Subject: Robot arm for setting green bricks, 200 a year

We build setting lines for brickworks and need a floor-mounted palletizing robot arm with its brick clamp. It lifts a whole layer of wet bricks off a table and sets it on a kiln car. We would take 200 a year.

A brick is 240 x 115 x 53 mm, weighs 3 kg wet and stands on edge. A layer is fourteen rows, touching. Each row is two groups of three bricks end to end, with a fire gap of about 400 mm between the groups. The clay is soft and must not be crushed.

The middle of the layer lies 2.0 to 2.7 m from the arm's upright axis, with the bricks' undersides 0.3 to 1.2 m above the floor. Tables and cars stand anywhere around the full circle. The layer must stay level, turn half a turn each way, and land within 3 mm of its programmed place. We need a layer every 20 seconds with 120° between table and car. The robot must notice a table or car deck before it strikes it.

Some works will hang other tools on it, so it must carry 800 kg in all, tool included, on a face to ISO 9409-1-200-6-M12. If power or air fails, nothing may drop.

Arm and clamp together may weigh 3.5 t, which is what the hall cranes lift. Our cabinet stands apart and gives three-phase 200 V at 10 kVA; air is at 6 bar. Expect clay dust, damp, 0 to 40 °C and two shifts a day.

You have your own foundry and machine shop. Please remember that the foundry pours no section over 150 mm, and only steel that thick.

---

**What the layer asks of the arm**

A layer is 14 x 6 = 84 bricks, about 250 kg. I allow 365 kg for a clamp, so normal work is 615 kg and the 800 kg rating is for other tools. The clamp's finger tips hang 560 mm under the tool face, and the face hangs 310 mm under the wrist pivot. The pivot must therefore rise to 1.2 + 0.87 = 2.07 m while the tool is 2.7 m out.

The shoulder stands 285 mm out and, with a 30 mm plinth under the base, 910 mm up. The tool axis lies 250 mm ahead of the wrist. That corner is then √(2.165² + 1.16²) = 2.46 m from the shoulder. Arms of 1250 and 1400 mm, opened to 165°, span 2.63 m. The tool axis can reach about 3.16 m.

**Keeping the layer level without a motor**

A motor at the wrist pivot could level the tool, but it would have to hold 800 x 9.81 x 0.25 = 2.0 kN m and would hang at the arm's far end. I use two parallelograms instead. A lower rod and an overhead rod, joined by a bell crank at the elbow, carry the tool's attitude back to the turning head. That leaves four driven axes: swing, lower arm, upper arm and tool turn.

**Moving the elbow drive to the shoulder**

A motor and reducer at the elbow weigh about 118 kg. At the lower arm's worst lean they would add 1.3 kN m to an axis that already needs 9.0 of its rated 9.2. So both arm drives face each other across the shoulder. The right one turns a crank 450 mm long, and a drive link moves the upper arm's tail.

The crank also gives a place for a counterweight. At 502 kg and about 0.75 m it takes off 3.7 kN m, and without it the upper arm would need 12.8 instead of 9.1 kN m. It is 380 mm thick and is poured with 3 mm more on its seat, so it is cast in steel round an 83 mm core, which leaves 150 mm on either side.

**Springs for the lower arm**

The lower arm needs about 16 kN m when level and stretched. A second counterweight with the springs' effect would weigh 8100 / (9.81 x 0.75) = 1.1 t and take the robot past 3.5 t. Two nested coil springs in a pivoted can do it instead. They pull 64 kN at the dead centre and 97 kN with the arm level, where a lever of 83 mm gives 8.1 kN m. The dead centre lies at 20° of lean, near the middle of the range from −45° to +90°, which keeps the stroke to about 62 mm.

**Torque, axis by axis**

| Axis | Motor through its gearing, at 85% | Reducer, rated / peak |
|---|---|---|
| Swing | 48 x 179.5 = 7.3 kN m | 6.4 / 12.25 |
| Each arm | 48 x 275 = 11.2 kN m | 9.2 / 17.5 |
| Tool turn | 11.5 x 131 = 1.28 kN m | 1.18 / 2.94 |

The reducers set the limits. Both arms need 9.0 to 9.1 kN m at 800 kg, so the margin is only 1 to 2%. With the clamp and a layer the upper arm needs about 6.6.

The swing reducer carries everything above the base on two tapered bearings. I estimate 34 kN m of tilt at full reach; over load centres 160 mm apart that is 210 kN each, against 500 dynamic. The swing's spur pair sits ahead of the reducer, so its 0.3 mm of play is only 0.12 mm at 2.7 m.

**Castings where the shape is hollow and bent**

Two hundred sets a year suit sand patterns, not permanent moulds. Base, turning head, arms, crank, drive link and elbow casing are ductile iron, drafted mostly 1.2 to 1.6°, with 3 mm left on most machined faces. Seats that must line up are finished in line.

The upper arm is a box with 14 mm walls. Beside its flange it sees about 30 MPa from 800 kg and the wrist. Its core has 24 mm corner radii, which leave thicker ways for the metal to feed the wall.

Wrist housing, bell crank and levelling rods are A356, ordered in the T6 state. The upper arm's margin allows only a few kilograms more at the wrist, and iron weighs 2.6 times as much for the same shape.

Pins are turned from 42CrMo4, hardened and ground; caps and the balancer's two trunnion pins are turned from C45. The rod ends use paired tapered bearings. The forks use straight rollers, which don't push their ears apart.

**Holding soft bricks by their ends**

Each half of a row has a fixed finger outside and a sliding one inside. They open to 740 mm for 720 mm of brick and can close to 710. A 32 mm cylinder pulls with 415 N. If friction in the slider leaves 300 N, the pads need a friction coefficient of 45 / 300 = 0.15 to hold three bricks at rest. What swinging and braking add has to be worked out, and the grip tried on wet clay. Average pressure on the clay is at most 415 / (46 x 100) = 0.09 MPa.

The bricks push 162 mm below the pull rod, so the bronze slider is 120 mm long. A second guide rod keeps the finger from turning. A hold-down frame with 60 mm of stroke strips the bricks off. Four sliding feelers reach 30 mm below the finger tips.

The frame is sawn steel tube, welded. The fourteen row beams are an aluminium extrusion, and the fingers are laser-cut plate with rubber pads.

**Full circle, and where it ends**

A rocking lever on the base gives way to a striker on the head, so the swing passes 180° either way before the lever rests on a urethane buffer. Two zone switches report the position. Urethane blocks end the lower arm's travel.

**Leads through the middle**

Ten leads pass up a tube of 88 mm bore through the swing reducer. Clamps at both ends leave 0.75 m of each to twist: 180° / 0.75 = 240° a metre, on leads rated for 360. Four go on through the arms to the wrist. There air and fieldbus end in couplings, and the clamp's own two leads run down the hollow tool axis.

**Bought parts**

Motors with brakes and encoders, reducers, bearings, seals, cylinders and valve manifolds are bought.

**Building and servicing it**

The swing reducer goes into the head, and the head onto the base on trestles, because its screws enter from below. The base then goes onto its plinth, a flame-cut steel plate milled to 30 mm, and eight anchors hold both to the floor. After anchoring come the shoulder drives, elbow, drive link, counterweight, upper arm, wrist and rods. The balancer is closed in a press and hung last on the arm; its pin comes out through a hand hole. The clamp follows. Most pivots have grease nipples and reducers have grease ports. A battery pack behind the base's panel keeps the encoders' count while the supply is off.

**Check against the brief**

- 800 kg: to be tested. By estimate the arms stay inside their rated torque by 1 to 2%, which holds up to 6 rpm, or 36°/s.
- Working area: met but for the far upper corner, which isn't shown. It has 16 mm of height to spare, less the arm's sag with the empty clamp; that has to be worked out, and a thicker plinth would make it up. The arms reach it with 2.46 of 2.63 m, but the upper arm's limit of 15.5° above level would leave only 131 mm of lift there with the base on the floor. The feelers need 115 + 30 = 145 mm to clear the bricks, so the plinth brings the lift to 131 + 30 = 161 mm; the 0.3 m end stays within reach.
- Full circle and half a turn of the layer: met, ±180° and ±360°.
- Level layer: the linkage holds it at every angle; how far it tips under load is to be tested.
- Layer pattern: met, but gripping moves each group outward, so the fire gap becomes 412 mm.
- 20 seconds: to be tested. I estimate 3 s a swing and 16 s in all, without the cap on the drives' draw. What the cap adds has to be worked out.
- 3 mm: to be tested.
- Clay not crushed: to be tested at 0.09 MPa.
- Noticing a deck: to be tested. Contact comes 30 mm ahead of the finger tips, and the signal only when the feeler's 5 mm head has risen past its sensor, so the controller makes the last approach slowly, at a speed that the test sets. The feelers stand about 10 mm outside the layer, so they miss a lower layer of the same width. I must ask the buyer whether layers are stacked; if so, a sensor for the lower bricks has to be added.
- Nothing drops: missed by the fingers' air, the rest to be tested. Spring brakes hold 72 x 275 = 19.8 kN m on each arm, and check valves trap the air of fingers and hold-down, but for how long is open. Without them the hold-down's frame of about 30 kg would settle on the bricks; on the rod sides of its four cylinders it needs 30 x 9.81 / (4 x 691) = 0.11 of the 0.6 MPa trapped. A tank on the clamp, with a check valve at its inlet, must keep feeding the fingers until the layer is set down; a leak test has to size it.
- Tool face: met, with six M12 threads on a 200 mm circle and a 125 mm pilot.
- 3.5 t: met, 2.98 t estimated, with 68 kg of plinth.
- Supply: 200 V and 6 bar met; 10 kVA met by a cap. One arm at rated torque and top speed would already take 9.2 x 1.13 / 0.85 = 12.2 kW for a moment, so the controller caps the drives' joint draw at 9.5 kVA. That leaves 0.5 kVA for brakes, valves and sensors, which take 24 x 8 = 192 W.
- Foundry limit: met by the steel counterweight, which is 150 + 83 + 150 = 383 mm as poured. An 80 mm core would give 3 kg more weight, but 153 mm on the seat's side. For iron it isn't shown: the elbow casing's hub, the crank at its pin and the upper arm's wrist eye are drawn solid before boring, about 115 to 140 mm thick. Unless the foundry pours iron that thick, their bores must be cored.
- Dust, damp, temperature and two shifts: the arm's pivots are sealed, but the balancer's trunnions and rod bush and the clamp's sliders are not. They need seals or wipers, which the model lacks so far; life to be tested.

**Limits and open points**

The rows are fixed at 53 mm pitch. Pads are 3.5 mm inside each brick's edges, so the average thickness may be only 3.5 / 6 = 0.6 mm off before an end pad touches the next row. The buyer must tell us how much the bricks vary; beyond that, the pads must be narrower. The controller keeps the arms 22° to 165° apart and the middle of every tool outside a radius of about 1.5 m. The swing stop isn't shown to hold the drive's peak torque, which puts 12.25 / 0.29 = 42 kN on the striker, and it doesn't hold the roughly 7 kJ of a full-speed overrun; switches and brakes must act first. The whole stop, from striker to base wall, must be laid out anew for that force and round shock absorbers for the 7 kJ. Every turning head gets an ultrasonic check where its drum meets the turntable. It still needs a stress check before anyone folds the arm right back with a small, heavy tool. Until that is done, the 1.5 m limit stays, whatever the tool.

Tank, absorbers and the seals or wipers for balancer and clamp aren't in the model below yet. They hold up its release, and so do the open questions of the arm's sag, of how thick the foundry pours iron and of what the cap adds to the 16 s.

design.py (build123d, millimetres) builds the pieces and their assembly, and ends with product, the parts list, where each made piece names the folder of its shop programs. Its other words: bodies: what moves as one, the first standing still; joins: how the copies of a body hold; joints: a tree, each at 0 in the pose drawn; holds_by: the pair that keeps a setting, or hand, or load; stops: copies that meet at the end of a range; loops: pins that close a linkage; couples: gears, screws, belts and cables; followers: pushed along until they touch; springs: their two ends; cables: drawn only; order: each copy with the way it comes from, and how far; show: about six seconds of the product at work; stands: false if it is held, hung or bolted down; mounted: what a wall, door or bench holds; pushed: stays until it is moved on; yearly: how many are made in a year; spec: the ratings, loads, sizes and flows of such a product; drives: what moves each axis; tools: tool points with their payload; unit: two parts of one bought reducer or screw; tolerances: datums, sizes and fits that matter, by piece. Part 1 of 5:

FILE: design.py
"""Four-axis palletizing robot, 800 kg class, with a fourteen-row brick clamp."""
from collections import defaultdict, namedtuple
from contextlib import contextmanager
from functools import cache
from math import acos, atan2, cos, degrees, hypot, pi, radians, sin, tan

from build123d import *


# Links are drawn in the arm's plane: x along the link, y across it, z toward the robot's left side.
# ---------------------------------------------------------------- linkage and pose
SHOULDER = (-285, 880)
LOWER_ARM, UPPER_ARM, CRANK = 1250, 1400, 450
TAIL_RISE = 5  # the tail pin stands this many degrees above the upper arm's line
REAR_LEVER, FRONT_LEVER = (315, 165), (-440, 355)  # legs of the two levelling loops
TOOL_AHEAD, TOOL_BELOW = 250, 310
SWING, LEAN, DROOP, TOOL_TURN = 59, 28, 28, 31
LEAN_RANGE = (-45, 90)
SWING_REDUCER_RATIO, MAIN_RATIO, WRIST_REDUCER_RATIO = 37.34, 275, 36.75

# ---------------------------------------------------------------- shop standards
STOCK, DRAFT, LEAD_IN, PLAY, TIGHT = 3, 1.2, 0.8, 0.04, 0.03
N7 = 0.02  # a bearing's seat is this much under its outer ring
ROOT = 1.2  # radius at the shoulders of overhung shafts
PILOT_CORD, GLAND_W, GLAND_H = 2, 2.7, 1.5  # the O-ring at the root of a pilot is squeezed by a quarter
AIR_PORT = 13.16  # G1/4 to ISO 228
PITCH = {3: 0.5, 4: 0.7, 5: 0.8, 6: 1, 8: 1.25, 10: 1.5, 12: 1.75, AIR_PORT: 1.34, 16: 2, 20: 2.5, 24: 2, 30: 2, 33: 2, 40: 1.5, 50: 1.5, 58: 2, 60: 2, 70: 2}
CLEAR = {3: 3.4, 4: 4.5, 5: 5.5, 6: 6.6, 8: 9, 10: 11, 12: 13.5, 16: 17.5, 20: 22}
HEAD_D = {3: 5.5, 4: 7, 5: 8.5, 6: 10, 8: 13, 10: 16, 12: 18, 16: 24, 20: 30}
KEY_AF = {3: 2.5, 4: 3, 5: 4, 6: 5, 8: 6, 10: 8, 12: 10, 16: 14, 20: 17}
NUT_H = {8: 6.8, 10: 8.4}

# ---------------------------------------------------------------- base and swing
FOOT_L, FOOT_W, FOOT_T, BASE_PARTING, PLINTH_T = 770, 640, 36, 28, 30
DRUM_R, DRUM_TOP, DECK_UNDER, SWING_SEAT = 262, 165, 115, 150
BOX_END, BOX_HALF, BOX_TOP, PANEL_Z, PANEL_T = 540, 138, 300, 163, 4
NECK, TABLE_R, TABLE_UNDER, TABLE_TOP = 212, 360, 275, 310
GEAR_MODULE, WHEEL_TEETH, PINION_TEETH, BACKLASH = 3, 125, 26, 0.15
WHEEL_Z, WHEEL_T, WHEEL_WEB, SUN_D, GEAR_ROOF = 296, 30, 16, 120, 335
GEAR_CENTRES = GEAR_MODULE * (WHEEL_TEETH + PINION_TEETH) / 2
SWING_MOTOR_BEARING, SWING_MOTOR_Z = 66, 378
TUBE_D, TUBE_BORE, TUBE_L = 100, 88, 270
STOP_AT, STOP_Z, STOP_T, STOP_ANGLE = (380, 0), 190, 70, 32
STOP_PIN_D, STOP_PIN_GRIP, STRIKER_GRIP, STRIKER_L = 50, 62, 42, 40
BOX_FRONT, BUFFER_D, BUFFER_H, BUFFER_Y = 428, 63, 30, 85

# ---------------------------------------------------------------- shoulder and balancer
OUTPUT_FACE, CASE_SEAT, CHEEK_FACE, CHEEK_R = 240, 300, 355, 228
PLATE_D, PLATE_RIM, PLATE_T = 410, 28, 62
TRUNNION, CAN_PLANE, CAN_EAR = (300, 880), 180, 190
CAN_D, CAN_MOUTH, CAN_END = 286, 295, 205
CAN_BORE, CAN_FLANGE, LID_CIRCLE, CAN_BOSS, BUSH_FLANGE, BUSH_FLANGE_T, CAN_PLAY = 256, 304, 280, 151, 80, 3, 0.3
SPRING_LEVER, BALANCER_ROD_D, EYE_NECK, PISTON_AT, PISTON_T, CAN_FLOOR = 85, 45, 115, 654, 25, 20
DEAD_CENTRE = 20  # the springs are longest at this lean, near the middle of the arm's range, which keeps their stroke short
CRANK_FACE, LINK_PLANE, WEIGHT_T = -102, -60, 380

# ---------------------------------------------------------------- arms, rods and wrist
FORK_IN, FORK_OUT, CASING_HALF, ARM_JOINT, ARM_FLANGE_T = 105, 160, 100, -280, 26
TAIL_HALF, WRIST_EYE_HALF, EAR_T, GAP = 35, 117, 39, 4
BELL_HUB, BELL_FRONT, BELL_REAR, BELL_PARTING = 174, 180, 358, 222
ROD_DEEP, ROD_T, EYE_R, EYE_L, CRANKED_L = 60, 40, 42, 110, 210
COLLAR_AT, COLLAR_L, COLLAR_H, COLLAR_T = 710, 52, 150, 45
WRIST_DRUM, WRIST_MOTOR_Z, FLANGE_T = -230, -82, 38
WRIST_MODULE, WRIST_WHEEL_TEETH, WRIST_PINION_TEETH, WRIST_WHEEL_Z, WRIST_ROOF, WRIST_DECK = 2, 75, 21, -162, -140, -112
WRIST_CENTRES = WRIST_MODULE * (WRIST_WHEEL_TEETH + WRIST_PINION_TEETH) / 2
WRIST_SUN_D, WRIST_TUBE_D, WRIST_TUBE_BORE, WRIST_TUBE_SEAT, WRIST_TUBE_L = 60, 45, 37, 20, 184
CAP_T, LIP, NIPPLE_SINK = 10, 12, 3
SLEEVE_PLAY, KEYWAY_DEPTH, REDUCER_PILOT = 0.1, 3.3, 80
# Bore, outside and width of the bearings between lower arm and crank, in the balancer's eye and on the two centre gears
Bearing = namedtuple("Bearing", "d outer width")
SUPPORT, EYE, SWING_CENTRE, WRIST_CENTRE = Bearing(70, 125, 38), Bearing(50, 80, 40), Bearing(SUN_D, 150, 16), Bearing(WRIST_SUN_D, 78, 10)
CENTRE_FLOAT = 2  # room behind a centre bearing, whose outer ring slides in its seat

# Roller pivots: bore, outside, width, the outer ring's width, seal's bore and outside, nut's outside and width, boss length, cap, its screw circle and screws,
# the pin's pressed seat, and the spacer or wall between the two cups. Two tapered bearings in one boss stand back to back.
# A fork has straight rollers, which don't spread its ears.
Pivot = namedtuple("Pivot", "d outer width cup sleeve seal nut nut_t boss cap circle screws seat spread", defaults=(0,))
# With the arm drawn back and braking, the lower rod pulls 34 kN: 65 on the nearer bearing, whose static rating is 104
SMALL = Pivot(40, 75, 26, 20.5, 50, 72, 58, 9, 90, 108, 92, 4, 40, 12)  # 33108, KM8
LARGE = Pivot(50, 80, 23, 23, 60, 80, 0, 0, 0, 120, 100, 6, 52)  # NCF 3010
LINK = Pivot(60, 95, 23, 17.5, 70, 92, 80, 11, 76, 128, 112, 4, 76, 6)  # 32012, KM12
HUB = Pivot(70, 110, 25, 19, 80, 110, 92, 12, 116, 150, 132, 4, 0, 36)  # 32014, KM14
ELBOW = Pivot(80, 125, 34, 34, 100, 125, 0, 0, 0, 180, 154, 6, 86)  # NCF 3016

# Cycloidal reducers, output face at z = 0: carrier, case, flange, screws (size, circle, count), centre hole, the bore of the face's O-ring,
# the two main bearings and how far they lie inside the case's ends
Reducer = namedtuple("Reducer", "carrier length case case_from case_to flange flange_from flange_to case_screws out_screws hole face_ring main inset")
# The swing's main bearings are tapered, L555249 / L555210, back to back with their load centres 160 apart. Full load at full reach tilts the head with
# 33.7 kN m, and with 51 at the upper arm's peak torque: 210 and 320 kN on each, against ratings of 500 dynamic and 1140 static.
SWING_GEAR = Reducer(340, 142, 410, 6, 142, 470, 22, 62, (12, 436, 24), (20, 250, 16), 122, 160, Bearing(292.1, 374.65, 47.6), 6)
ARM_GEAR = Reducer(290, 104, 350, 6, 100, 400, 60, 90, (12, 374, 24), (16, 250, 18), 66, 273, Bearing(278, 308, 20), 8)
WRIST_GEAR = Reducer(160, 104, 196, 10, 92, 252, 10, 42, (10, 224, 16), (12, 100, 12), 62, 72, Bearing(148, 178, 20), 8)

# Servo motors, flange face at z = 0: square, pilot, screw and circle, shaft and its length, key, ends of stator, brake and encoder, encoder's cover, power socket
Motor = namedtuple("Motor", "square pilot screw circle shaft shaft_l key stator brake end encoder socket")
MAIN_MOTOR = Motor(180, 114.3, 12, 200, 42, 62, 12, 195, 260, 308, 146, 58)
WRIST_MOTOR = Motor(130, 110, 8, 145, 24, 58, 8, 180, 240, 288, 80, 30)
MOTOR_FLANGE_T = 18

# ---------------------------------------------------------------- clamp; z = 0 is the tool flange's face
ROWS, ROW_PITCH, ROW_L, BEAM_H = 14, 53, 1880, 80  # a row is as wide as a brick of 240 x 115 x 53 on its edge
ADAPTER_T, TOP_TUBE, RISER_H, CROSS_TUBE = 20, 60, 80, 50
TOP_Y, RISER_X, CROSS_Y, CROSS_L, TOP_L = 350, 440, 620, 1630, 940
BEAM_TOP = -(ADAPTER_T + TOP_TUBE + RISER_H + CROSS_TUBE)
BEAM_UNDER = BEAM_TOP - BEAM_H
GUIDE_Z, PULL_Z, FINGER_TIP = BEAM_UNDER - 22, BEAM_UNDER - 56, -560
STEADY_Z = BEAM_UNDER - 86  # a second guide rod keeps each jaw from turning
FINGER_W, FINGER_T, PAD_T, END_PLATE_T, STRIP_T = 50, 8, 6, 20, 6
JAW_Y, JAW_STROKE, GRIP_CYLINDER_L, GUIDE_D = 172, 30, 74, 16
HANGER_T, HANGER_H, GUIDE_HANGER_Y, ROD_HANGER_Y = 16, 100, 430, 700
PRESS_TUBE, PRESS_X, PRESS_L, PRESS_TOP, PRESS_STROKE = 35, 850, 1600, -395, 60
PRESS_BARS = (-780, -560, -320, 0, 320, 560, 780)
LIFT_SEAT, BRACKET_T, RAIL_H = -280, 6, 25


# ================================================================ helpers
def polar(r, angle, about=(0, 0)):
    return about[0] + r * cos(radians(angle)), about[1] + r * sin(radians(angle))


def plus(a, b):
    return a[0] + b[0], a[1] + b[1]


SIDE = Location(Plane.XZ)
FLIP = Rot(180, 0, 0)


def up(z, at=(0, 0)):
    """A place on a face that looks along +z."""
    return Pos(*at, z)


def down(z, at=(0, 0)):
    return Pos(*at, z) * FLIP


def ring(place, circle, count, first=0.5):
    return [place * Pos(*polar(circle / 2, 360 * (k + first) / count)) for k in range(count)]


def four(place, x, y):
    return [place * Pos(i * x, j * y) for i in (-1, 1) for j in (-1, 1)]


def sunk(places, depth):
    return [place * up(-depth) for place in places]


def outline(corners):
    """A face through corners (x, y) or (x, y, radius)."""
    points, edges, ends = [Vector(*c[:2]) for c in corners], [], []
    for k, corner in enumerate(corners):
        p, r = points[k], corner[2] if len(corner) > 2 else 0
        a, b = (points[k - 1] - p).normalized(), (points[(k + 1) % len(points)] - p).normalized()
        half = radians(a.get_angle(b)) / 2
        ends.append((p + a * r / tan(half), p + (a + b).normalized() * (r / sin(half) - r), p + b * r / tan(half)) if r else (p, None, p))
    for k, (start, middle, end) in enumerate(ends):
        edges += [Edge.make_line(ends[k - 1][2], start)] + ([Edge.make_three_point_arc(start, middle, end)] if middle is not None else [])
    face = Face(Wire(edges))
    return face if face.normal_at().Z > 0 else outline(corners[::-1])


def oblong(x0, x1, y0, y1, r=0):
    return [(x0, y0, r), (x1, y0, r), (x1, y1, r), (x0, y1, r)]


def prism(corners, z0, z1):
    with BuildPart() as p:
        extrude(up(z0) * outline(corners), z1 - z0)
    return p.part


def turned(profile):
    """A solid of revolution about z through corners (radius, z)."""
    with BuildPart() as p:
        revolve(SIDE * outline(profile), Axis.Z)
    return p.part


def post(at, d, z0, z1):
    return Pos(*at) * turned(oblong(0, d / 2, z0, z1))


def slab(corners, z0, z1, edge, parting):
    """A cast plate: drafted both ways from its parting, with rounded edges."""
    with BuildPart() as p:
        for z in (z0, z1):
            if z != parting:
                with BuildPart(mode=Mode.PRIVATE) as half:
                    extrude(outline(corners), abs(z - parting), taper=DRAFT)
                    if edge:
                        fillet(half.faces().sort_by(Axis.Z)[-1].edges(), edge)
                add(up(parting) * (half.part if z > parting else half.part.mirror(Plane.XY)))
    return p.part


def boss(at, r, z0, z1, parting, edge=2.5):
    """A round cast boss, drafted from the parting."""
    waist = [(r, parting)] if z0 < parting < z1 else []
    ends = [(r - abs(z - min(max(parting, z0), z1)) * tan(radians(DRAFT)), z, edge * (z != parting)) for z in (z0, z1)]
    return Pos(*at) * turned([(0, z0), ends[0], *waist, ends[1], (0, z1)])


def blend(radius):
    """The foundry's radius where the last solid meets the casting."""
    fillet(edges(Select.NEW), radius)


def limb(rows, wall=0, parting=0):
    """A link lofted along x through rows (x, y0, y1, z0, z1, corner radius), or with wall the room in it. Without a parting, each row is widest at its middle."""
    sections, cored = [], wall or parting is None
    for x, y0, y1, z0, z1, r in rows:
        y0, y1, z0, z1, r = y0 + wall, y1 - wall, z0 + wall, z1 - wall, max(r - wall, min(r, 8))
        parting = (z0 + z1) / 2 if cored else parting
        low, high = ((abs(z - parting)) * tan(radians(DRAFT + 0.4)) for z in (z0, z1))
        corners = [(y0, parting), (y0 + low, z0, r), (y1 - low, z0, r), (y1, parting), (y1 - high, z1, r), (y0 + high, z1, r)]
        sections.append(Location(Plane.YZ.offset(x)) * outline(corners))
    with BuildPart() as p:
        loft(sections)
    return p.part


def stepped(outside, inside=(), start=0):
    """A lathe profile from steps (diameter, up to z) outside and inside, with a lead-in on every outer corner."""
    def wall(steps, way):
        points, z0 = [], start
        for k, (d, z1) in enumerate(steps):
            before, after = (d and (not 0 <= j < len(steps) or way * (d - steps[j][0]) > 4 * LEAD_IN) for j in (k - 1, k + 1))
            points += [(d / 2 - way * LEAD_IN, z0), (d / 2, z0 + LEAD_IN)] if before else [(d / 2, z0)]
            points += [(d / 2, z1 - LEAD_IN), (d / 2 - way * LEAD_IN, z1)] if after else [(d / 2, z1)]
            z0 = z1
        return points
    return wall(outside, 1) + (wall(inside, -1)[::-1] if inside else [(0, outside[-1][1]), (0, start)])


def rooted(profile):
    """A lathe profile with a radius at the root of each shoulder."""
    corners = []
    for before, corner, after in zip(profile[-1:] + profile, profile, profile[1:] + profile[:1]):
        a, b = Vector(*corner) - Vector(*before), Vector(*after) - Vector(*corner)
        corners.append((*corner, ROOT) if a.cross(b).Z < 0 and min(a.length, b.length) > 1.5 * ROOT else corner)
    return corners


# A machined feature: its places have z pointing out of the metal.
Cut = namedtuple("Cut", "kind name places d depth more")


def faced(name, places, d, hole=0, height=STOCK + 1):
    return Cut("face", name, places, d, height, hole)


def flat(name, places, length, width, height=STOCK + 1):
    return Cut("flat", name, places, length, height, width)


def slotted(name, places, length, width, depth):
    return Cut("slot", name, places, length, depth, width)


def bored(name, places, d, depth, mouth=0):
    """A fitted seat, with its lead-in where the metal begins: mouth below the place."""
    return Cut("bore", name, places, d, depth, mouth)


def recessed(name, places, d, depth):
    return Cut("recess", name, places, d, depth, 0)


def drilled(name, places, d, depth):
    return Cut("drill", name, places, d, depth, 0)


def tapped(name, places, size, depth, through=False):
    return Cut("tap", name, places, size, depth, 0 if through else 3 * PITCH[size])


def counterbored(name, places, size, depth, sink):
    return [drilled(name, places, CLEAR[size], depth), recessed(name + " heads", places, HEAD_D[size] + (1 if size < 8 else 2), sink)]


def sealed_pilot(name, place, d, depth):
    """A pilot bore with an O-ring's gland in its mouth."""
    return [recessed(name + " gland", [place], d + 2 * GLAND_W, GLAND_H)._replace(more=d - 10), bored(name, [place], d, depth, GLAND_H)]


def machine(cuts):
    """Takes the features out of the part that is being built."""
    faces, holes = [], []
    for kind, _, places, d, depth, more in cuts:
        r = d / 2
        if kind == "flat":
            tool = prism(oblong(-r, r, -more / 2, more / 2, 10), 0, depth)
        elif kind == "slot":
            tool = prism(oblong(-r, r, -more / 2, more / 2), -depth, 0)
        elif kind == "face":
            tool = turned(oblong(more / 2, r, 0, depth))
        elif kind == "bore":
            tool = turned([(0, -more), (r + LEAD_IN, -more), (r, -more - LEAD_IN), (r, -depth), (0, -depth)])
        elif kind == "tap" and more:
            core = r - PITCH[d] / 2
            tool = turned([(0, 0), (r, 0), (r, -depth), (core, -depth), (core, -depth - more), (0, -depth - more)])
        else:
            tool = turned(oblong(0, r, -depth, 0))
        (faces if kind in ("flat", "face") else holes).extend(place * tool for place in places)
    for tools in filter(None, (faces, holes)):
        add(tools, mode=Mode.SUBTRACT)


def cup_face(kit):
    """How far the nearer cup lies behind the sealed face."""
    return LIP + kit.width - kit.cup


def pivot_seat(name, place, kit):
    """A boss that holds two cups between a lip and the cap, or one on each side of a wall; place is on the sealed face, z into the boss."""
    front, back, wall = place * FLIP, place * up(kit.boss), LIP + kit.width
    if kit is HUB:
        seats = [bored(name + " bearing seat", [back], kit.outer - N7, kit.boss - wall - kit.spread), bored(name + " inner bearing seat", [front], kit.outer - N7, wall)]
    else:
        seats = [bored(name + " bearing seat", [back], kit.outer - N7, kit.boss - cup_face(kit)), bored(name + " seal seat", [front], kit.seal, cup_face(kit) + 1)]
    return [faced(name + " seal face", [front], kit.cap + 36), faced(name + " cap face", [back], kit.cap + 16), *seats,
            tapped(name + " cap screws", ring(back, kit.circle, kit.screws), 6, 14)]


def fork_seats(name, centre, half, kit):
    """Two ears bored in line, each with a cap outside."""
    ends = [centre * up(half), centre * down(-half)]
    return [faced(name + " cap faces", ends, kit.cap + 24), bored(name + " bearing seats", ends, kit.outer - N7, half),
            tapped(name + " cap screws", [p for end in ends for p in ring(end, kit.circle, kit.screws)], 6, 14)]


def gear_face(teeth, module=GEAR_MODULE):
    """Involute teeth of 20 degrees; one tooth is centred on +x."""
    pitch = module * teeth / 2
    base, root, tip = pitch * cos(radians(20)), pitch - 1.25 * module, pitch + module
    involute = lambda r: tan(acos(min(base / r, 1))) - acos(min(base / r, 1))
    half = lambda r: degrees(pi / 2 / teeth - BACKLASH / 2 / pitch + involute(pitch) - involute(r))
    edges = []
    for k in range(teeth):
        at = lambda r, side, n=k: polar(r, 360 * n / teeth + side * half(r))
        edges += [Edge.make_three_point_arc(at(root, -1), at(pitch, -1), at(tip, -1)), Edge.make_line(at(tip, -1), at(tip, 1)),
                  Edge.make_three_point_arc(at(tip, 1), at(pitch, 1), at(root, 1)), Edge.make_line(at(root, 1), at(root, -1, k + 1))]
    return Face(Wire(edges))


# ================================================================ where the links stand
ELBOW_AT = polar(LOWER_ARM, 90 + LEAN, SHOULDER)
WRIST_AT = polar(-UPPER_ARM, DROOP, ELBOW_AT)
TAIL = polar(CRANK, TAIL_RISE)
LUG = plus(SHOULDER, REAR_LEVER)
LUG_FACE = BELL_REAR + ROD_T + 2 * GAP
HORN_FACE = WRIST_EYE_HALF + GAP + EAR_T
ROD_JOG = HORN_FACE + ROD_T + 2 * GAP - BELL_FRONT
SPRING_PIN = polar(SPRING_LEVER, LEAN - DEAD_CENTRE, SHOULDER)
SPRING_SPAN = hypot(TRUNNION[0] - SPRING_PIN[0], TRUNNION[1] - SPRING_PIN[1])
SPRING_L = CAN_MOUTH + PISTON_AT - SPRING_SPAN
CAN_TILT = degrees(atan2(SPRING_PIN[1] - TRUNNION[1], SPRING_PIN[0] - TRUNNION[0]))


def link_at(point, angle=0, left=0):
    return SIDE * up(left, point) * Rot(0, 0, angle)


AT_BASE = Rot(0, 0, -SWING)
AT_SHOULDER = link_at(SHOULDER)
AT_LOWER = link_at(SHOULDER, 90 + LEAN)
AT_CRANK = link_at(SHOULDER, DROOP + TAIL_RISE)
AT_LINK = link_at(polar(CRANK, DROOP + TAIL_RISE, SHOULDER), 90 + LEAN, LINK_PLANE)
AT_UPPER = link_at(ELBOW_AT, DROOP)
AT_BELL = link_at(ELBOW_AT)
AT_WRIST = link_at(WRIST_AT)
AT_CAN = link_at(TRUNNION, CAN_TILT, CAN_PLANE) * Rot(0, 90, 0)
AT_SPRING_EYE = link_at(SPRING_PIN, CAN_TILT + 180, CAN_PLANE)
TOOL_AXIS = Pos(-TOOL_AHEAD, 0) * Rot(-90, 0, 0)  # in the wrist, z upward
AT_CLAMP = AT_WRIST * TOOL_AXIS * up(-TOOL_BELOW) * Rot(0, 0, TOOL_TURN)


# ================================================================ base
ANCHORS = four(up(FOOT_T - 2), 290, 285) + four(up(FOOT_T - 2), 350, 225)
PANEL = Pos(BOX_END, 0, PANEL_Z) * Location(Plane.YZ)
PANEL_SCREWS = four(Pos(), 120, 120) + [Pos(-120, 0), Pos(120, 0)]
SWITCH_SEATS = [up(BOX_TOP, (495, side * 95)) for side in (-1, 1)]
SWITCH_SCREWS = [Pos(-22, 0), Pos(22, 0)]
STOP_SEAT = up(STOP_Z, STOP_AT)
STOP_WALL = BOX_FRONT + (STOP_Z + STOP_T / 2 - BASE_PARTING) * tan(radians(DRAFT))
STOP_BUFFERS = [Pos(STOP_WALL, way * BUFFER_Y, STOP_Z + STOP_T / 2) * Rot(0, DRAFT - 90, 0) for way in (-1, 1)]  # on the connector box's drafted front
EARTH_SEAT = PANEL * up(-82, (-84, 92))
# A split frame clamps the harness at each end of the swing; its z runs along the leads, its x across them
FRAME_T, FRAME_SCREWS = 28, [Pos(-50, 37), Pos(50, 37)]
TUNNEL_CLAMP_SEAT = Pos(286, -21, 70) * Location(Plane.YZ)  # on a lintel in the tunnel, with its screws facing the panel's opening
CASE_RECESS = DRUM_TOP - SWING_SEAT - SWING_GEAR.case_from + 1
MIDDLE_FEET = [Pos(0, -266), Pos(0, 266)]
TUBE_SCREWS = ring(down(DECK_UNDER), 124, 4)


@cache
def base_skin():
    x, y = FOOT_L / 2, FOOT_W / 2
    quarter = [(x - 45, 110, 60), (x, 180, 30), (x, y, 22), (240, y, 40), (130, y - 28, 120)]
    half = quarter + [(-a, b, r) for a, b, r in quarter[::-1]]
    with BuildPart() as p:
        add(slab(half + [(-a, -b, r) for a, b, r in half], 8, FOOT_T, 4, BASE_PARTING))
        add([place * slab(oblong(-60, 60, -60, 60, 16), -STOCK, 14, 0, 14) for place in four(Pos(), x - 66, y - 66)])  # feet
        add([place * slab(oblong(-30, 30, -20, 20, 10), -STOCK, 14, 0, 14) for place in MIDDLE_FEET])
        add(turned([(0, 30), (DRUM_R + 22, 30), (DRUM_R + 20, 38), (DRUM_R + 2, 44, 14), (DRUM_R - 1, DRUM_TOP, 12), (0, DRUM_TOP)]))
        add(slab(oblong(150, 470, 2 - BOX_HALF, BOX_HALF - 2, 20), BASE_PARTING, 160, 14, BASE_PARTING))  # cable tunnel
        add(slab(oblong(BOX_FRONT, BOX_END + 30, -BOX_HALF, BOX_HALF, 16), BASE_PARTING, BOX_TOP + STOCK, 2.5, BASE_PARTING))  # connector box
        blend(12)
        split(bisect_by=Plane.YZ.offset(BOX_END), keep=Keep.BOTTOM)
        add(boss(STOP_AT, 46, 150, STOP_Z + STOCK, 150, edge=0))
    return p.part


@cache
def base_room():
    # Cored drum, cable tunnel and connector box
    with BuildPart() as p:
        add(turned([(0, -30), (236, -30), (232, DECK_UNDER - STOCK, 25), (0, DECK_UNDER - STOCK)]))
        extrude(Location(Plane.YZ.offset(180)) * outline(oblong(-113, 113, 46, 97, 12)), 120)
        extrude(Location(Plane.YZ.offset(TUNNEL_CLAMP_SEAT.position.X)) * outline(oblong(-114, 114, 44, 143, 15)), EARTH_SEAT.position.X - TUNNEL_CLAMP_SEAT.position.X)
        extrude(Location(Plane.YZ.offset(EARTH_SEAT.position.X)) * outline(oblong(-108, 108, 42, 274, 15)), 130)
        add(boss(STOP_AT, 46, 118, 150, 150, edge=8), mode=Mode.SUBTRACT)
    return p.part


BASE_CUTS = [
    flat("feet", four(down(0), FOOT_L / 2 - 66, FOOT_W / 2 - 66), 126, 126), flat("middle feet", [at * FLIP for at in MIDDLE_FEET], 70, 50),
    faced("screw seat", [down(DECK_UNDER)], 320),
    recessed("room for the reducer's case", [up(DRUM_TOP)], SWING_GEAR.case + 6, CASE_RECESS)._replace(more=TUBE_D - 10),
    bored("reducer seat", [up(DRUM_TOP)], SWING_GEAR.carrier, DRUM_TOP - SWING_SEAT, CASE_RECESS),
    *sealed_pilot("tube seat", down(DECK_UNDER), TUBE_D, SWING_SEAT - DECK_UNDER + 1),
    flat("switch seat", [up(BOX_TOP, (486, 0))], 124, 290),
    faced("stop seat", [STOP_SEAT], 94), bored("stop post seat", [STOP_SEAT], STOP_PIN_D, STOP_PIN_GRIP),
    faced("anchor seats", ANCHORS, 42),
    drilled("anchor holes", ANCHORS, CLEAR[20], FOOT_T - 2),
    drilled("reducer screws", ring(up(SWING_SEAT), *SWING_GEAR.out_screws[1:]), CLEAR[20], SWING_SEAT - DECK_UNDER),
    tapped("jacking holes", four(up(FOOT_T), 350, 285), 10, FOOT_T + STOCK, through=True),  # also take the fixture's screws
    tapped("tube screws", TUBE_SCREWS, 6, 14),
    tapped("panel screws", [PANEL * s for s in PANEL_SCREWS], 6, 16),
    tapped("switch screws", [seat * s for seat in SWITCH_SEATS for s in SWITCH_SCREWS], 6, 14),
    drilled("switch leads", SWITCH_SEATS, 9, 36),
    tapped("buffer studs", STOP_BUFFERS, 10, 18), tapped("earth screw", [EARTH_SEAT], 6, 12),
    tapped("clamp screws", [TUNNEL_CLAMP_SEAT * s for s in FRAME_SCREWS], 6, 16),
]


def make_base():
    with BuildPart() as p:
        add(base_skin())
        add(base_room(), mode=Mode.SUBTRACT)
        machine(BASE_CUTS)
    return p.part


# ================================================================ turning head
HEAD_ROWS = [(305, -293, 293, 288), (385, -293, 293, 288), (465, -304, 296, 286), (545, -348, 308, 268), (625, -398, 324, 226), (705, -445, 340, 170)]  # z, front, half width, front corners
HEAD_REAR, HEAD_WALL = 293, 30
CRADLE_ROWS = [(-130, 322, 660), (-20, 360, 600), (90, 374, 586), (200, 374, 585), (280, 374, 588), (325, 373, 602), (364, 372, 652)]  # x, left side, underside
# The balancer pulls the right trunnion ear forward, so the rear rib runs on inside the drum as a knee under the cradle's front edge; its corners are (y, z)
REAR_RIB_X, KNEE_T = 30, 26
KNEE = [(-272, 376, 8), (-228, 455, 80), (-40, 555, 30), (-12, 660, 8), (-60, 608, 60), (-220, 608, 60), (-285, 640, 8)]
SWING_MOTOR_AT = polar(GEAR_CENTRES, SWING_MOTOR_BEARING)
SWING_MOTOR_SEAT = up(SWING_MOTOR_Z, SWING_MOTOR_AT)
CHEEKS = [AT_SHOULDER, AT_SHOULDER * Rot(0, 180, 0)]
LUG_SEAT = link_at(LUG, left=LUG_FACE)
TRUNNION_SEATS = [link_at(TRUNNION, left=CAN_PLANE) * side * up(CAN_EAR) for side in (Pos(), FLIP)]
TRUNNION_D, TRUNNION_CIRCLE = 60, 104
DOG_SEAT = up(TABLE_TOP)
DOG_SCREWS = [Pos(*polar(336, a)) for a in range(140, 221, 20)]
STRIKER_SEAT = down(STOP_Z + STOP_T + GAP, (-290, 0))
FORK_BOSSES, SIDE_BOSS = [(122, 748), (122, 660)], (-75, 660)
CHEEK_LUGS = [polar(CHEEK_R + 10, a, SHOULDER) for a in (60, 120)]  # under the ring's top, on which the casting stands to be milled
LIP_TOP, LIP_BACK, GEAR_CASE_TOP, HUB_TOP, DRUM_FOOT = 680, -380, 356, 376, 402
HEAD_PORTS = [up(GEAR_CASE_TOP, (100, 70)), up(GEAR_CASE_TOP, polar(175, 130)), Rot(0, 0, -15) * SIDE * up(237, (0, 258))]
# The head is parted on the arm's plane; its rings, lug and ears are widest where the cores between them end
RING_WAIST, LUG_WAIST, EAR_WAIST = 323, ((780, 358), (LUG[1], 434)), 173
EAR_PADS = [seat * down(CAN_BOSS + BUSH_FLANGE_T + CAN_PLAY - CAN_EAR) for seat in TRUNNION_SEATS]  # machined for the bushes' flanges
# Just past its range the lower arm's front meets three blocks on the lip, which take 1.2 kJ in 10 mm and carry it at 4 MPa; leaning back,
# a lug on its foot meets one behind the lip. The raised upper arm sets the drive link on a buffer beside the cradle
ARM_BUFFER, ARM_BUFFER_SCREWS, BUFFER_FOOT, OVERRUN = (100, 50, 40), [Pos(-30, 0), Pos(30, 0)], 6, 2
ARM_BUFFERS = [*[up(LIP_TOP, (-421, y)) * Rot(0, 0, 90) for y in (-134, -33, 68)], Pos(LIP_BACK, -102, 671) * Location(Plane.YZ)]
SHELF_X, SHELF_TOP = 156, 697
LINK_BUFFER = up(SHELF_TOP, (SHELF_X, 0)) * Rot(-DRAFT, 0, 0) * Pos(0, 49)
HARNESS_SCREWS = [Pos(0, -79), Pos(0, 79)]
HEAD_BRACKET_SEAT, HEAD_BRACKET_SCREWS = up(GEAR_CASE_TOP, (-140, 0)) * Rot(0, 0, 180), [Pos(34, -35), Pos(34, 35)]


def head_shell(wall):
    sections = []
    for z, front, half, r in HEAD_ROWS:
        x0, x1, y, rear = front + wall, HEAD_REAR - wall, half - wall, HEAD_ROWS[0][3] - wall
        nose, corner = (x0 + across * tan(radians(DRAFT + 0.4)) for across in (r - half, r - wall))
        sections.append(up(z) * outline([(corner, -y, r - wall), (x1, -y, rear), (x1, y, rear), (corner, y, r - wall), (nose, 0)]))
    with BuildPart() as p:
        loft(sections)
    return p.part


def cradle(wall, top):
    """The trough under the balancer can."""
    sections = []
    for x, left, under in CRADLE_ROWS[:-1] if wall else CRADLE_ROWS:
        corners = [(wall - left, top), (wall - left, under + wall, 780 - under - wall), (8 - wall, under + wall, 100 - wall), (8 - wall, top)]
        sections.append(Location(Plane.YZ.offset(x - wall / 15)) * outline(corners))
    with BuildPart() as p:
        loft(sections)
    return p.part


def lug_section(z, x0, x1, inner, outer):
    (z0, y0), (z1, y1) = LUG_WAIST
    waist = y0 + (y1 - y0) * (z - z0) / (z1 - z0)
    a, b = (abs(y - waist) * tan(radians(2 * DRAFT)) for y in (outer, inner))
    return up(z) * outline([(x0, -waist), (x0 + a, -outer, 11), (x1 - a, -outer, 11), (x1, -waist), (x1 - b, -inner, 11), (x0 + b, -inner, 11)])


@cache
def head_skin():
    lug = [(780, -60, 200, 346, 372), (865, -48, 162, 350, 408), (950, -34, 118, 390, 446), (LUG[1], -22, 82, 412, 466)]  # z, x from and to, inner and outer side
    window = [(-222, 640, 8), (-218, 585, 20), (-140, 508, 16), (-124, 690, 8)]
    ear, saddle = [(150, 770, 10), (352, 770, 10), (352, 900, 10), (255, 925, 10)], [(60, 770, 10), (352, 770, 10), (352, 900, 10), (255, 925, 10), (200, 862, 50), (60, 868, 10)]
    scoop = [(-22, 818, 8), (150, 818, 8), (86, 936, 18), (8, 936, 18)]
    bore, seat, at_can = ARM_GEAR.case / 2 - STOCK, SWING_GEAR.case / 2 - STOCK, link_at((0, 0), left=CAN_PLANE)
    with BuildPart() as p:
        add(head_shell(0))
        add(head_shell(HEAD_WALL).split(Plane.YZ.offset(LIP_BACK)), mode=Mode.SUBTRACT)
        add(Rot(0, 0, SWING_MOTOR_BEARING) * turned([(245, 300), (308, 300), (308, 315), (302, 318), (299.5, 324), (298, DRUM_FOOT - 2), (285, DRUM_FOOT + 44), (276, DRUM_FOOT + 44), (258, DRUM_FOOT - 2),
                                                     (256.5, 324), (252, 318), (245, 315)]))  # the drum's foot
        add(SIDE * prism([(-450, 700), (-450, 668, 6), (-400, 640), (-400, 700)], -128, 194))  # front lip
        add([SIDE * prism([(-470, LIP_TOP), (-394, LIP_TOP), (-393, 696), (-350, 696), (-350, 720), (-470, 720)], -400, 400), SIDE * prism(oblong(LIP_BACK, -350, 644, 700), 0, 156),  # seats of the buffers
             prism(oblong(-62, 400, 14, 400, 20), 372, 720)], mode=Mode.SUBTRACT)  # open behind the right cheek
        add(cradle(0, 810) & SIDE * slab(oblong(-90, 362, 500, 805), -20, 400, 0, 0))
        add([SIDE * slab(oblong(x - 17, x + 17, 290, 700, 14), inner, 340, 10, 290) for x, inner in ((-75, 215), (REAR_RIB_X, 272))])  # ribs down the left side
        add([cradle(30, 820), prism(oblong(-200, 10, -245, 60, 40), 560, 830), link_at(TRUNNION, 0, CAN_PLANE) * Rot(0, 90, 0) * turned(oblong(0, 162, 0, 90))], mode=Mode.SUBTRACT)
        add(Location(Plane.YZ.offset(REAR_RIB_X)) * slab(KNEE, -KNEE_T / 2, KNEE_T / 2, 6, 0))
        add([SIDE * slab(oblong(-94, -58, 290, 800, 14), -340, -215, 10, -290) - Location(Plane.YZ) * prism([(200, 300), (215, 300), (269, 810), (200, 810)], -100, -50),  # right rib
             SIDE * slab([(-260, 690, 12), (10, 690, 12), (10, 795, 12), (-45, 815, 40), (-72, 930, 12), (-120, 930, 12)], 304, 346, 8, RING_WAIST),  # webs behind the rings
             SIDE * slab([(-260, 690, 12), (-68, 690, 12), (-68, 880, 12), (-120, 880, 12)], -342, -304, 8, -RING_WAIST),
             *[cheek * boss((0, 0), CHEEK_R, inner, CHEEK_FACE, RING_WAIST, 6) for cheek, inner in zip(CHEEKS, (225, 252))]])
        add([*[cheek * turned([(0, 216), (195, 216), (194, 258), (bore, 264), (bore, CASE_SEAT + STOCK), (210.5, CASE_SEAT + STOCK), (213, CASE_SEAT + 2 * STOCK), (214.5, 370), (0, 370)]) for cheek in CHEEKS],
             SIDE * prism(window, 200, 350), SIDE * prism(window, -345, -200),  # cable windows under the rings
             *[link_at(TRUNNION, tilt, CAN_PLANE) * Rot(0, -90, 0) * turned(oblong(0, CAN_FLANGE / 2 + 4, 160, CAN_MOUTH + 46)) for tilt in (0, 8.5)],  # the can's sweep
             Rot(0, 0, 47) * SIDE * prism(oblong(-200, 130, 335, 470, 14), 200, 330) & SIDE * prism(oblong(103, 400, 335, 470, 14), 0, 400)], mode=Mode.SUBTRACT)  # service window
        loft([lug_section(*row) for row in lug])
        add([turned([(seat, NECK - STOCK), (235, NECK - STOCK), (237, TABLE_UNDER, 10), (TABLE_R - 3, TABLE_UNDER), (TABLE_R, TABLE_UNDER + 3), (TABLE_R, TABLE_TOP - 3), (TABLE_R - 3, TABLE_TOP),
                     (312, TABLE_TOP), (309, TABLE_TOP + 6), (232, TABLE_TOP + 6), (226, TABLE_TOP + 12), (224.5, GEAR_CASE_TOP - 8), (216, GEAR_CASE_TOP), (98, GEAR_CASE_TOP), (93.5, GEAR_CASE_TOP + 4),
                     (92, HUB_TOP - 3), (89, HUB_TOP), (62, HUB_TOP), (62, GEAR_ROOF), (191, GEAR_ROOF), (197, GEAR_ROOF - 6), (198, 302), (seat + 7, 296), (seat + 7, 256), (seat, 252)]),  # neck, turntable and gear case
             SWING_MOTOR_SEAT * slab(oblong(-94, 94, -94, 94, 32), -74, STOCK, 2.5, -74),
             STRIKER_SEAT * slab(oblong(-39, 62, -56, 56, 24), -20, 0, 4, -20),
             SIDE * boss(LUG, 58, LUG_FACE, LUG_FACE + SMALL.boss + STOCK, LUG_WAIST[1][1]),
             *[at_can * solid for way, corners in ((-1, ear), (1, saddle))  # trunnion ears; the left one runs on into the lug
               for solid in (slab(corners, *sorted((way * 159, way * 187)), 6, way * EAR_WAIST), boss(TRUNNION, 72, *sorted((way * 157, way * (CAN_EAR + STOCK))), way * EAR_WAIST))],
             *[pad * boss((0, 0), BUSH_FLANGE / 2 + 3, -6, STOCK, -6, 0) for pad in EAR_PADS],
             SIDE * slab(oblong(SHELF_X - 42, SHELF_X + 42, SHELF_TOP - 34, SHELF_TOP, 7), -85, 0, 4, 0),  # shelf for the link's buffer
             *[SIDE * boss(at, 23, z0, 384, z0) for at, z0 in zip(FORK_BOSSES, (350, 306))], SIDE * boss(SIDE_BOSS, 20, 300, 350, 300),
             *[SIDE * boss(at, 18, -345, -290, -RING_WAIST) for at in CHEEK_LUGS]])
        add([Pos(*SWING_MOTOR_AT) * turned([(0, 290), (68, 290), (74, 296), (74, 344), (68, 350), (0, 350)]), turned([(0, 290), (196, 290), (196, GEAR_ROOF - 6), (190, GEAR_ROOF), (0, GEAR_ROOF)]),  # pinion and gear chambers
             SIDE * (slab(scoop, 360, 470, 0, 470) & Pos(0, 815, 376) * Rot(17, 0, 0) * prism(oblong(-40, 170, -40, 200), 0, 120))], mode=Mode.SUBTRACT)  # scoop in the lug
        add(SIDE * boss((104, 834), 13, 370, 398, 370))  # boss in the scoop
    return p.part


HEAD_CUTS = [
    faced("swing flange seat", [down(NECK)], 476, hole=380),
    bored("swing reducer seat", [down(NECK)], SWING_GEAR.case, 42),
    bored("centre bearing seat", [down(GEAR_ROOF)], SWING_CENTRE.outer + TIGHT, 18 + CENTRE_FLOAT),
    bored("tube seal seat", [down(GEAR_ROOF)], 130, 42, mouth=18 + CENTRE_FLOAT),
    tapped("swing reducer screws", ring(down(NECK), *SWING_GEAR.case_screws[1:]), 12, 26),
    flat("swing motor seat", [SWING_MOTOR_SEAT], 196, 196),
    *sealed_pilot("swing motor pilot", SWING_MOTOR_SEAT, MAIN_MOTOR.pilot, 34),
    tapped("swing motor screws", ring(SWING_MOTOR_SEAT, MAIN_MOTOR.circle, 4), 12, 20),
    faced("shoulder flange seats", [c * up(CASE_SEAT) for c in CHEEKS], 416, hole=330),
    bored("shoulder reducer seats", [c * up(CASE_SEAT) for c in CHEEKS], ARM_GEAR.case, 42),
    tapped("shoulder reducer screws", [p for c in CHEEKS for p in ring(c * up(CASE_SEAT), *ARM_GEAR.case_screws[1:])], 12, 42, through=True),
    faced("lug cap face", [LUG_SEAT * up(SMALL.boss)], 124),
    bored("lug bearing seat", [LUG_SEAT * up(SMALL.boss)], SMALL.outer - N7, SMALL.boss - cup_face(SMALL)),
    bored("lug seal seat", [LUG_SEAT * up(SMALL.boss)], SMALL.seal, SMALL.boss + 1, mouth=SMALL.boss - cup_face(SMALL)),
    tapped("lug cap screws", ring(LUG_SEAT * up(SMALL.boss), SMALL.circle, 4), 6, 14),
    drilled("lug screw cores", [p for face in (LUG_SEAT * up(SMALL.boss + STOCK), LUG_SEAT * FLIP) for p in ring(face, SMALL.circle, 4)], 5, 48),  # right through for the fixture
    faced("trunnion faces", TRUNNION_SEATS, 148), faced("ear pads", EAR_PADS, BUSH_FLANGE + 10),
    bored("trunnion seats", TRUNNION_SEATS, TRUNNION_D, CAN_EAR),
    tapped("trunnion screws", [p for seat in TRUNNION_SEATS for p in ring(seat, TRUNNION_CIRCLE, 6)], 8, 34, through=True),
    tapped("dog screws", [DOG_SEAT * s for s in DOG_SCREWS], 10, TABLE_TOP - TABLE_UNDER, through=True),
    tapped("spare dog holes", [up(TABLE_TOP, polar(336, a)) for a in (8, 22, 36)], 10, TABLE_TOP - TABLE_UNDER, through=True),
    bored("striker seat", [STRIKER_SEAT], STOP_PIN_D, STRIKER_GRIP),
    tapped("buffer screws", [seat * s for seat in ARM_BUFFERS for s in ARM_BUFFER_SCREWS], 8, 17), tapped("buffer studs", [LINK_BUFFER], 10, 18),
    tapped("harness screws", [up(HUB_TOP) * s for s in HARNESS_SCREWS] + [HEAD_BRACKET_SEAT * s for s in HEAD_BRACKET_SCREWS], 6, 13),
    tapped("fork bracket holes", [*[SIDE * up(384, at) for at in FORK_BOSSES], SIDE * up(350, SIDE_BOSS), *[SIDE * down(-345, at) for at in CHEEK_LUGS]], 12, 20),
    tapped("grease ports", HEAD_PORTS[:2], 10, 21, through=True), tapped("side port", HEAD_PORTS[2:], 10, 41, through=True),
]


def make_turning_head():
    with BuildPart() as p:
        add(head_skin())
        machine(HEAD_CUTS)
    return p.part


# ================================================================ shoulder motor plate; z = 0 lies on the reducer's flange
PLATE_SCREWS = ring(up(PLATE_RIM), *ARM_GEAR.case_screws[1:])
PLATE_PORTS = [up(PLATE_T, (0, y)) for y in (-102, 102)]


@cache
def motor_plate_skin():
    r = PLATE_D / 2
    return turned([(172, -STOCK), (r, -STOCK), (r - 0.7, PLATE_RIM, 3), (163, PLATE_RIM), (161, 31), (125, 31, 3), (123, PLATE_T + STOCK, 2.5), (54, PLATE_T + STOCK),
                   (53, 44), (111, 44, 5), (113, 17, 4), (150, 17), (152, 9), (171.6, 9)])


MOTOR_PLATE_CUTS = [
    faced("flange seat", [down(0)], PLATE_D + 4, hole=330), bored("reducer pilot", [down(0)], ARM_GEAR.case, 12),
    faced("motor seat", [up(PLATE_T)], 252, hole=90), *sealed_pilot("motor pilot", up(PLATE_T), MAIN_MOTOR.pilot, 20),
    *counterbored("ring screws", PLATE_SCREWS, 12, PLATE_RIM, 12),
    tapped("motor screws", ring(up(PLATE_T), MAIN_MOTOR.circle, 4), 12, 18, through=True), tapped("grease ports", PLATE_PORTS, 10, 21, through=True),
]


def make_motor_plate():
    with BuildPart() as p:
        add(motor_plate_skin())
        machine(MOTOR_PLATE_CUTS)
    return p.part

# ================================================================ lower arm; +y is its front
LOWER_ROWS = [(50, -150, 166, -146, 214, 26), (170, -84, 146, -141, 208, 26), (290, -54, 126, -138, 180, 26), (410, -50, 120, -136, 150, 26),
              (530, -50, 120, -135, 137, 26), (650, -50, 120, -135, 135, 26), (770, -49, 118, -135, 135, 26), (890, -50, 116, -141, 141, 26),
              (1010, -54, 113, -152, 152, 24), (1130, -62, 100, -156, 156, 20), (LOWER_ARM, -72, 74, -156, 156, 16)]
LOWER_WALL, FOOT_R, FOOT_RIGHT, FORK_ROOT = 16, 184, -160, 1000
# The balancer pin's inner lug bends the foot's back wall beside the harness slot: a rib with corners (y, z) backs it, and the slot's corners are round
FOOT_RIB, FOOT_RIB_X, FOOT_RIB_T, SLOT_R = [(-176, -145, 8), (-128, -145, 8), (-100, 92, 40), (-70, 134, 8), (-176, 134, 8)], 18, 20, 25
SPRING_PIN_AT, PIN_LUG, PIN_LOCK_Z, LOCK_DEPTH = polar(SPRING_LEVER, -90 - DEAD_CENTRE), 118, 137, 4.5
PIN_LOCK = Pos(*SPRING_PIN_AT, PIN_LOCK_Z) * SIDE  # a set screw's point enters the balancer pin
ELBOW_NIPPLE = Pos(LOWER_ARM + 99.7, 0, FORK_IN + 14) * Rot(0, 90, 0)  # for the left bearing
ARM_BOSS = Pos(860, -56, LINK_PLANE) * Rot(0, 0, 10) * SIDE  # its buffer meets the elbow casing's tail when the arm is stretched
BACK_STOP = Rot(0, 0, OVERRUN - 90 - LEAN_RANGE[0])  # square to the head when the foot's lug meets its buffer
BACK_STOP_FACE = LIP_BACK + ARM_BUFFER[2] - SHOULDER[0]
# Reliefs at the fork's root, in its back and its front, let the elbow run on into its buffers: corners, z from and to
ROOT_RELIEFS = [([(925, -56), (1010, -24), (1010, -100), (925, -100)], -101, 24), ([(940, 122), (952, 97, 6), (1010, 78), (1010, 160), (940, 160)], -86, 86)]
HATCH = Pos(670, -58, 0) * Location(Plane.XZ)
HATCH_SCREWS, CLAMP_SCREWS = four(Pos(), 62, 62), [Pos(0, -37), Pos(0, 37)]


@cache
def lower_arm_skin():
    with BuildPart() as p:
        add(limb(LOWER_ROWS))
        add(boss((0, 0), FOOT_R + 4, FOOT_RIGHT - STOCK, 220, 0, edge=12))
        blend(12)
        add(boss((0, 0), 150, 200, OUTPUT_FACE + STOCK, 0))
        add(boss((LOWER_ARM, 0), 102, -FORK_OUT - STOCK, FORK_OUT + STOCK, 0))
        add(HATCH * prism(oblong(-78, 78, -78, 78, 16), -20, 0))
        blend(8)
        add([ARM_BOSS * boss((0, 0), BUFFER_D / 2 + 3, -18, 0, -18), slab([(265, -22, 8), (385, -70, 20), (460, -22, 8)], 0, 132, 3, 0)])  # boss and pad on its back
        add(prism([(92, 140), (92, 160), (166, 157.4, 4), (182, 134)], -118, 186))  # striking pad for the lip's buffers
        add(BACK_STOP * slab([(BACK_STOP_FACE + x, y, r) for x, y, r in ((0, -160, 4), (0, -237, 4), (30, -240, 10), (90, -165, 4))], 50, 154, 2, 102))
    return p.part


@cache
def lower_arm_room():
    # The core
    with BuildPart() as p:
        add(limb(LOWER_ROWS[:9], LOWER_WALL))
        split(bisect_by=Plane.YZ.offset(FORK_ROOT - 22), keep=Keep.BOTTOM)
        add(turned([(0, FOOT_RIGHT + 28), (FOOT_R - 20, FOOT_RIGHT + 28, 16), (FOOT_R - 20, 202, 16), (0, 202)]))
        add(boss((0, 0), 88, FOOT_RIGHT, FOOT_RIGHT + SUPPORT.width + 7, FOOT_RIGHT, edge=6), mode=Mode.SUBTRACT)  # hub of the support bearing
        add(Location(Plane.YZ.offset(FOOT_RIB_X)) * slab(FOOT_RIB, -FOOT_RIB_T / 2, FOOT_RIB_T / 2, 6, 0), mode=Mode.SUBTRACT)
        blend(8)
        add(Pos(SPRING_PIN_AT[0], 0) * prism([(-95, -190), (95, -190), (45, -30, 40), (-45, -30, 40)], PIN_LUG, 158), mode=Mode.SUBTRACT)  # inner lug of the balancer pin
        add([prism([(95, 165), (115, 122, 10), (165, 114, 10), (200, 150)], -150, 215), ARM_BOSS * post((0, 0), 40, -28, 0),  # thicker walls under buffers and reliefs
             *[Pos(-10, way * 16) * prism(corners, z0 - 16, z1 + 16) for way, (corners, z0, z1) in zip((1, -1), ROOT_RELIEFS)]], mode=Mode.SUBTRACT)
        add([prism(*relief) for relief in ROOT_RELIEFS])
        add(prism([(-230, 30), (-230, -230), (190, -230), (190, -150), (45, -22, 30)], 157, 203))  # slot for the balancer rod
        add(slab([(-230, -230), (-85, -230), (-20, -40), (60, 120), (75, 230), (-230, 230)], -45, 45, SLOT_R, 0))  # slot for the harness
        add(slab([(-200, -150), (-85, -230), (-20, -40), (-70, -40)], -88, 0, SLOT_R, 0))  # hand hole for the balancer pin
        add(SIDE * prism(oblong(FORK_ROOT, 1420, -FORK_IN, FORK_IN, 40), -160, 160))
        extrude(Location(Plane.YZ.offset(FORK_ROOT - 40)) * outline(oblong(-15, 85, -60, 60, 30)), 50)
        add(SIDE * prism(oblong(FORK_ROOT - 90, FORK_ROOT + 60, -42, 42, 30), -160, -60))  # notch in its front
        add(HATCH * prism(oblong(-50, 50, -50, 50, 24), -40, 30))
    return p.part


LOWER_ARM_CUTS = [
    faced("reducer face", [up(OUTPUT_FACE)], 306), faced("foot face", [down(FOOT_RIGHT)], 380),
    bored("support bearing seat", [down(FOOT_RIGHT)], SUPPORT.outer - N7, SUPPORT.width), recessed("core hole", [down(FOOT_RIGHT)], SUPPORT.outer - 10, SUPPORT.width + 8),
    bored("reducer pilot", [up(OUTPUT_FACE)], REDUCER_PILOT, 8), bored("balancer pin seat", [up(OUTPUT_FACE, SPRING_PIN_AT)], EYE.d, OUTPUT_FACE - PIN_LUG + 1),
    drilled("lock screw way", [PIN_LOCK * up(106)], CLEAR[10], 56), tapped("lock screw", [PIN_LOCK * up(50)], 10, 27, through=True),
    tapped("grease nipple", [ELBOW_NIPPLE], 6, 8), drilled("grease way", [ELBOW_NIPPLE], 4, 39), tapped("boss hole", [ARM_BOSS], 10, 18),
    tapped("reducer screws", ring(up(OUTPUT_FACE), *ARM_GEAR.out_screws[1:]), 16, 27),
    *fork_seats("elbow", Pos(LOWER_ARM, 0), FORK_OUT, ELBOW),
    tapped("hatch screws", [HATCH * s for s in HATCH_SCREWS], 6, 16),
    tapped("bracket holes", [side * up(137, (x, way * 35)) for x in (600, 760) for side, way in ((Pos(), 1), (FLIP, -1))], 8, 22, through=True),  # for the fixture
]


def make_lower_arm():
    with BuildPart() as p:
        add(lower_arm_skin())
        add(lower_arm_room(), mode=Mode.SUBTRACT)
        machine(LOWER_ARM_CUTS)
    return p.part


# ================================================================ crank and counterweight
CRANK_BACK = -OUTPUT_FACE - STOCK
WEIGHT_SCREWS, WEIGHT_GRIP = [(650, -71), (690, -200), (858, -71), (845, -172)], 108
GROOVE_FLOOR, TAIL_GROOVES = -150, [(515, 830, -71), (590, 890, -132), (628, 815, -195)]
WEIGHT_OUTLINE = [(548, -120, 60), (655, -262, 50), (912, -228, 44), (972, 30, 700), (880, 312, 44), (625, 320, 50), (558, 185, 60)]
CRANK_PLATE, CRANK_CHEEK = FOOT_RIGHT - 8, -34
CHEEK_TIP, CHEEK_SLOPE = (334, 14), 20
CHEEK_ROOT = 12  # radius at the cheek's foot, where the drive link bends the crank most
CRANK_BUFFER = up(CRANK_PLATE - 10, CHEEK_TIP) * Rot(0, 0, CHEEK_SLOPE) * Rot(DRAFT - 90, 0, 0) * Pos(-48, -102)  # on the cheek's edge; it meets the lower arm's back when the arm is folded


@cache
def crank_skin():
    body = [(60, -130, 30), (494, -86, 40), (660, -272, 40), (908, -228, 30), (934, -4, 30), (570, -8, 60), (470, 68, 60), (300, 78, 200), (60, 132, 30)]
    cheek, scoop = [(197, -104, 12), (384, -76, 12), (384, -36, 12), (*CHEEK_TIP, 20), (*polar(-146, CHEEK_SLOPE, CHEEK_TIP), 12)], [(222, -80, 9), (355, -58, 9), (324, -14, 9), (222, -52, 9)]
    with BuildPart() as p:
        add(slab(body, CRANK_BACK, CRANK_FACE - 4, 16, CRANK_BACK))
        add(SIDE * prism([(0, CRANK_PLATE), (255, CRANK_PLATE, 60), (365, CRANK_FACE), (0, CRANK_FACE)], -300, 300), mode=Mode.SUBTRACT)  # clears the arm's foot
        add(slab([(270, 10, 4), (470, 80, 4), (470, 130, 4), (270, 130, 4)], -142, -90, 3, -90), mode=Mode.SUBTRACT)  # and its back, when it is folded
        add(boss((0, 0), 166, CRANK_BACK, CRANK_PLATE + 3, CRANK_BACK))
        add(boss((CRANK, 0), 58, -130, CRANK_FACE + STOCK, CRANK_BACK))
        add(slab(cheek, CRANK_PLATE - 10, CRANK_CHEEK, 8, CRANK_PLATE - 10))
        blend(CHEEK_ROOT)
        add(slab(scoop, -52, -20, 6, -20), mode=Mode.SUBTRACT)
    return p.part


@cache
def crank_room():
    """Pockets and grooves in the side that faces the counterweight keep the walls even."""
    pockets = [([(235, -78, 18), (400, -78, 18), (374, 36, 18), (235, 48, 18)], -205), ([(305, -62, 18), (393, -72, 18), (369, 30, 18), (305, 20, 18)], -160),
               ([(240, -72, 12), (362, -56, 14), (335, -12, 14), (240, -44, 12)], -112)]
    with BuildPart() as p:
        add([slab(corners, CRANK_BACK - 30, top, 5, top - 10) for corners, top in pockets])
        add([slab(oblong(x0, x1, y - 10, y + 10, 9), CRANK_BACK - 30, GROOVE_FLOOR, 5, GROOVE_FLOOR - 10) for x0, x1, y in TAIL_GROOVES])
        add([post(at, 50, CRANK_BACK - 30, 0) for at in WEIGHT_SCREWS], mode=Mode.SUBTRACT)
    return p.part


JOURNAL_SEAT, JOURNAL_SINK = SUPPORT.d + 2, 18
CRANK_CUTS = [
    flat("back", [down(-OUTPUT_FACE, (385, -53))], 1116, 456),
    faced("pin face", [up(CRANK_FACE, (CRANK, 0))], 126, hole=60, height=CRANK_CHEEK - CRANK_FACE + STOCK + 1),
    bored("reducer pilot", [down(-OUTPUT_FACE)], REDUCER_PILOT, JOURNAL_SINK), bored("journal seat", [down(-OUTPUT_FACE)], JOURNAL_SEAT, OUTPUT_FACE + CRANK_PLATE + 4, JOURNAL_SINK),
    bored("pin seat", [down(-OUTPUT_FACE, (CRANK, 0))], LINK.seat, OUTPUT_FACE + CRANK_FACE + STOCK),
    tapped("reducer screws", ring(down(-OUTPUT_FACE), *ARM_GEAR.out_screws[1:]), 16, 27), tapped("buffer stud", [CRANK_BUFFER], 10, 18),
    *counterbored("weight screws", [up(CRANK_FACE - 4, at) for at in WEIGHT_SCREWS], 20, OUTPUT_FACE + CRANK_FACE - 4, OUTPUT_FACE + CRANK_FACE - 4 - WEIGHT_GRIP),
    drilled("fixture holes", [*[up(CRANK_FACE - 4, at) for at in ((580, -71), (810, -71), (790, -195))], up(CRANK_PLATE + 8, (250, 30))], 8.5, 48),
]


def make_crank():
    with BuildPart() as p:
        add(crank_skin())
        add(crank_room(), mode=Mode.SUBTRACT)
        machine(CRANK_CUTS)
    return p.part


@cache
def counterweight_skin():
    with BuildPart() as p:
        add(slab(WEIGHT_OUTLINE, -WEIGHT_T, STOCK, 30, -WEIGHT_T / 2))
        add(up(-WEIGHT_T, (0, 230)) * Rot(28, 0, 0) * prism(oblong(500, 1000, -20, 160), -80, 0), mode=Mode.SUBTRACT)  # bevel along its top edge
    return p.part


WEIGHT_WALL, WEIGHT_MOUTH = 150, (690, 870)


@cache
def counterweight_room():
    # The foundry pours walls of 150 at most, and those only in steel. One core 83 thick leaves them, with the stock on the seat; its neck, 180 wide, bears 0.6 MPa as the melt lifts it
    x0, x1 = WEIGHT_MOUTH
    pocket = [(600, -105, 30), (x0, -195, 20), (x0, -300), (x1, -300), (x1, -185, 20), (925, 25, 200), (890, 170, 30), (608, 170, 30)]
    return slab(pocket, WEIGHT_WALL - WEIGHT_T, STOCK - WEIGHT_WALL, 12, -WEIGHT_T / 2)


WEIGHT_HOLES, WELL_D, WELL_DEPTH = [(665, -120), (870, -20)], 25, 274  # two stepped holes take the fixture's screws
COUNTERWEIGHT_CUTS = [
    flat("seat", [up(0, (755, 30))], 420, 580), tapped("screws", [up(0, at) for at in WEIGHT_SCREWS], 20, 50),
    drilled("fixture wells", [up(STOCK, at) for at in WEIGHT_HOLES], WELL_D, WELL_DEPTH + STOCK),
    drilled("fixture holes", [down(-WEIGHT_T, at) for at in WEIGHT_HOLES], 9, WEIGHT_T - WELL_DEPTH),
]
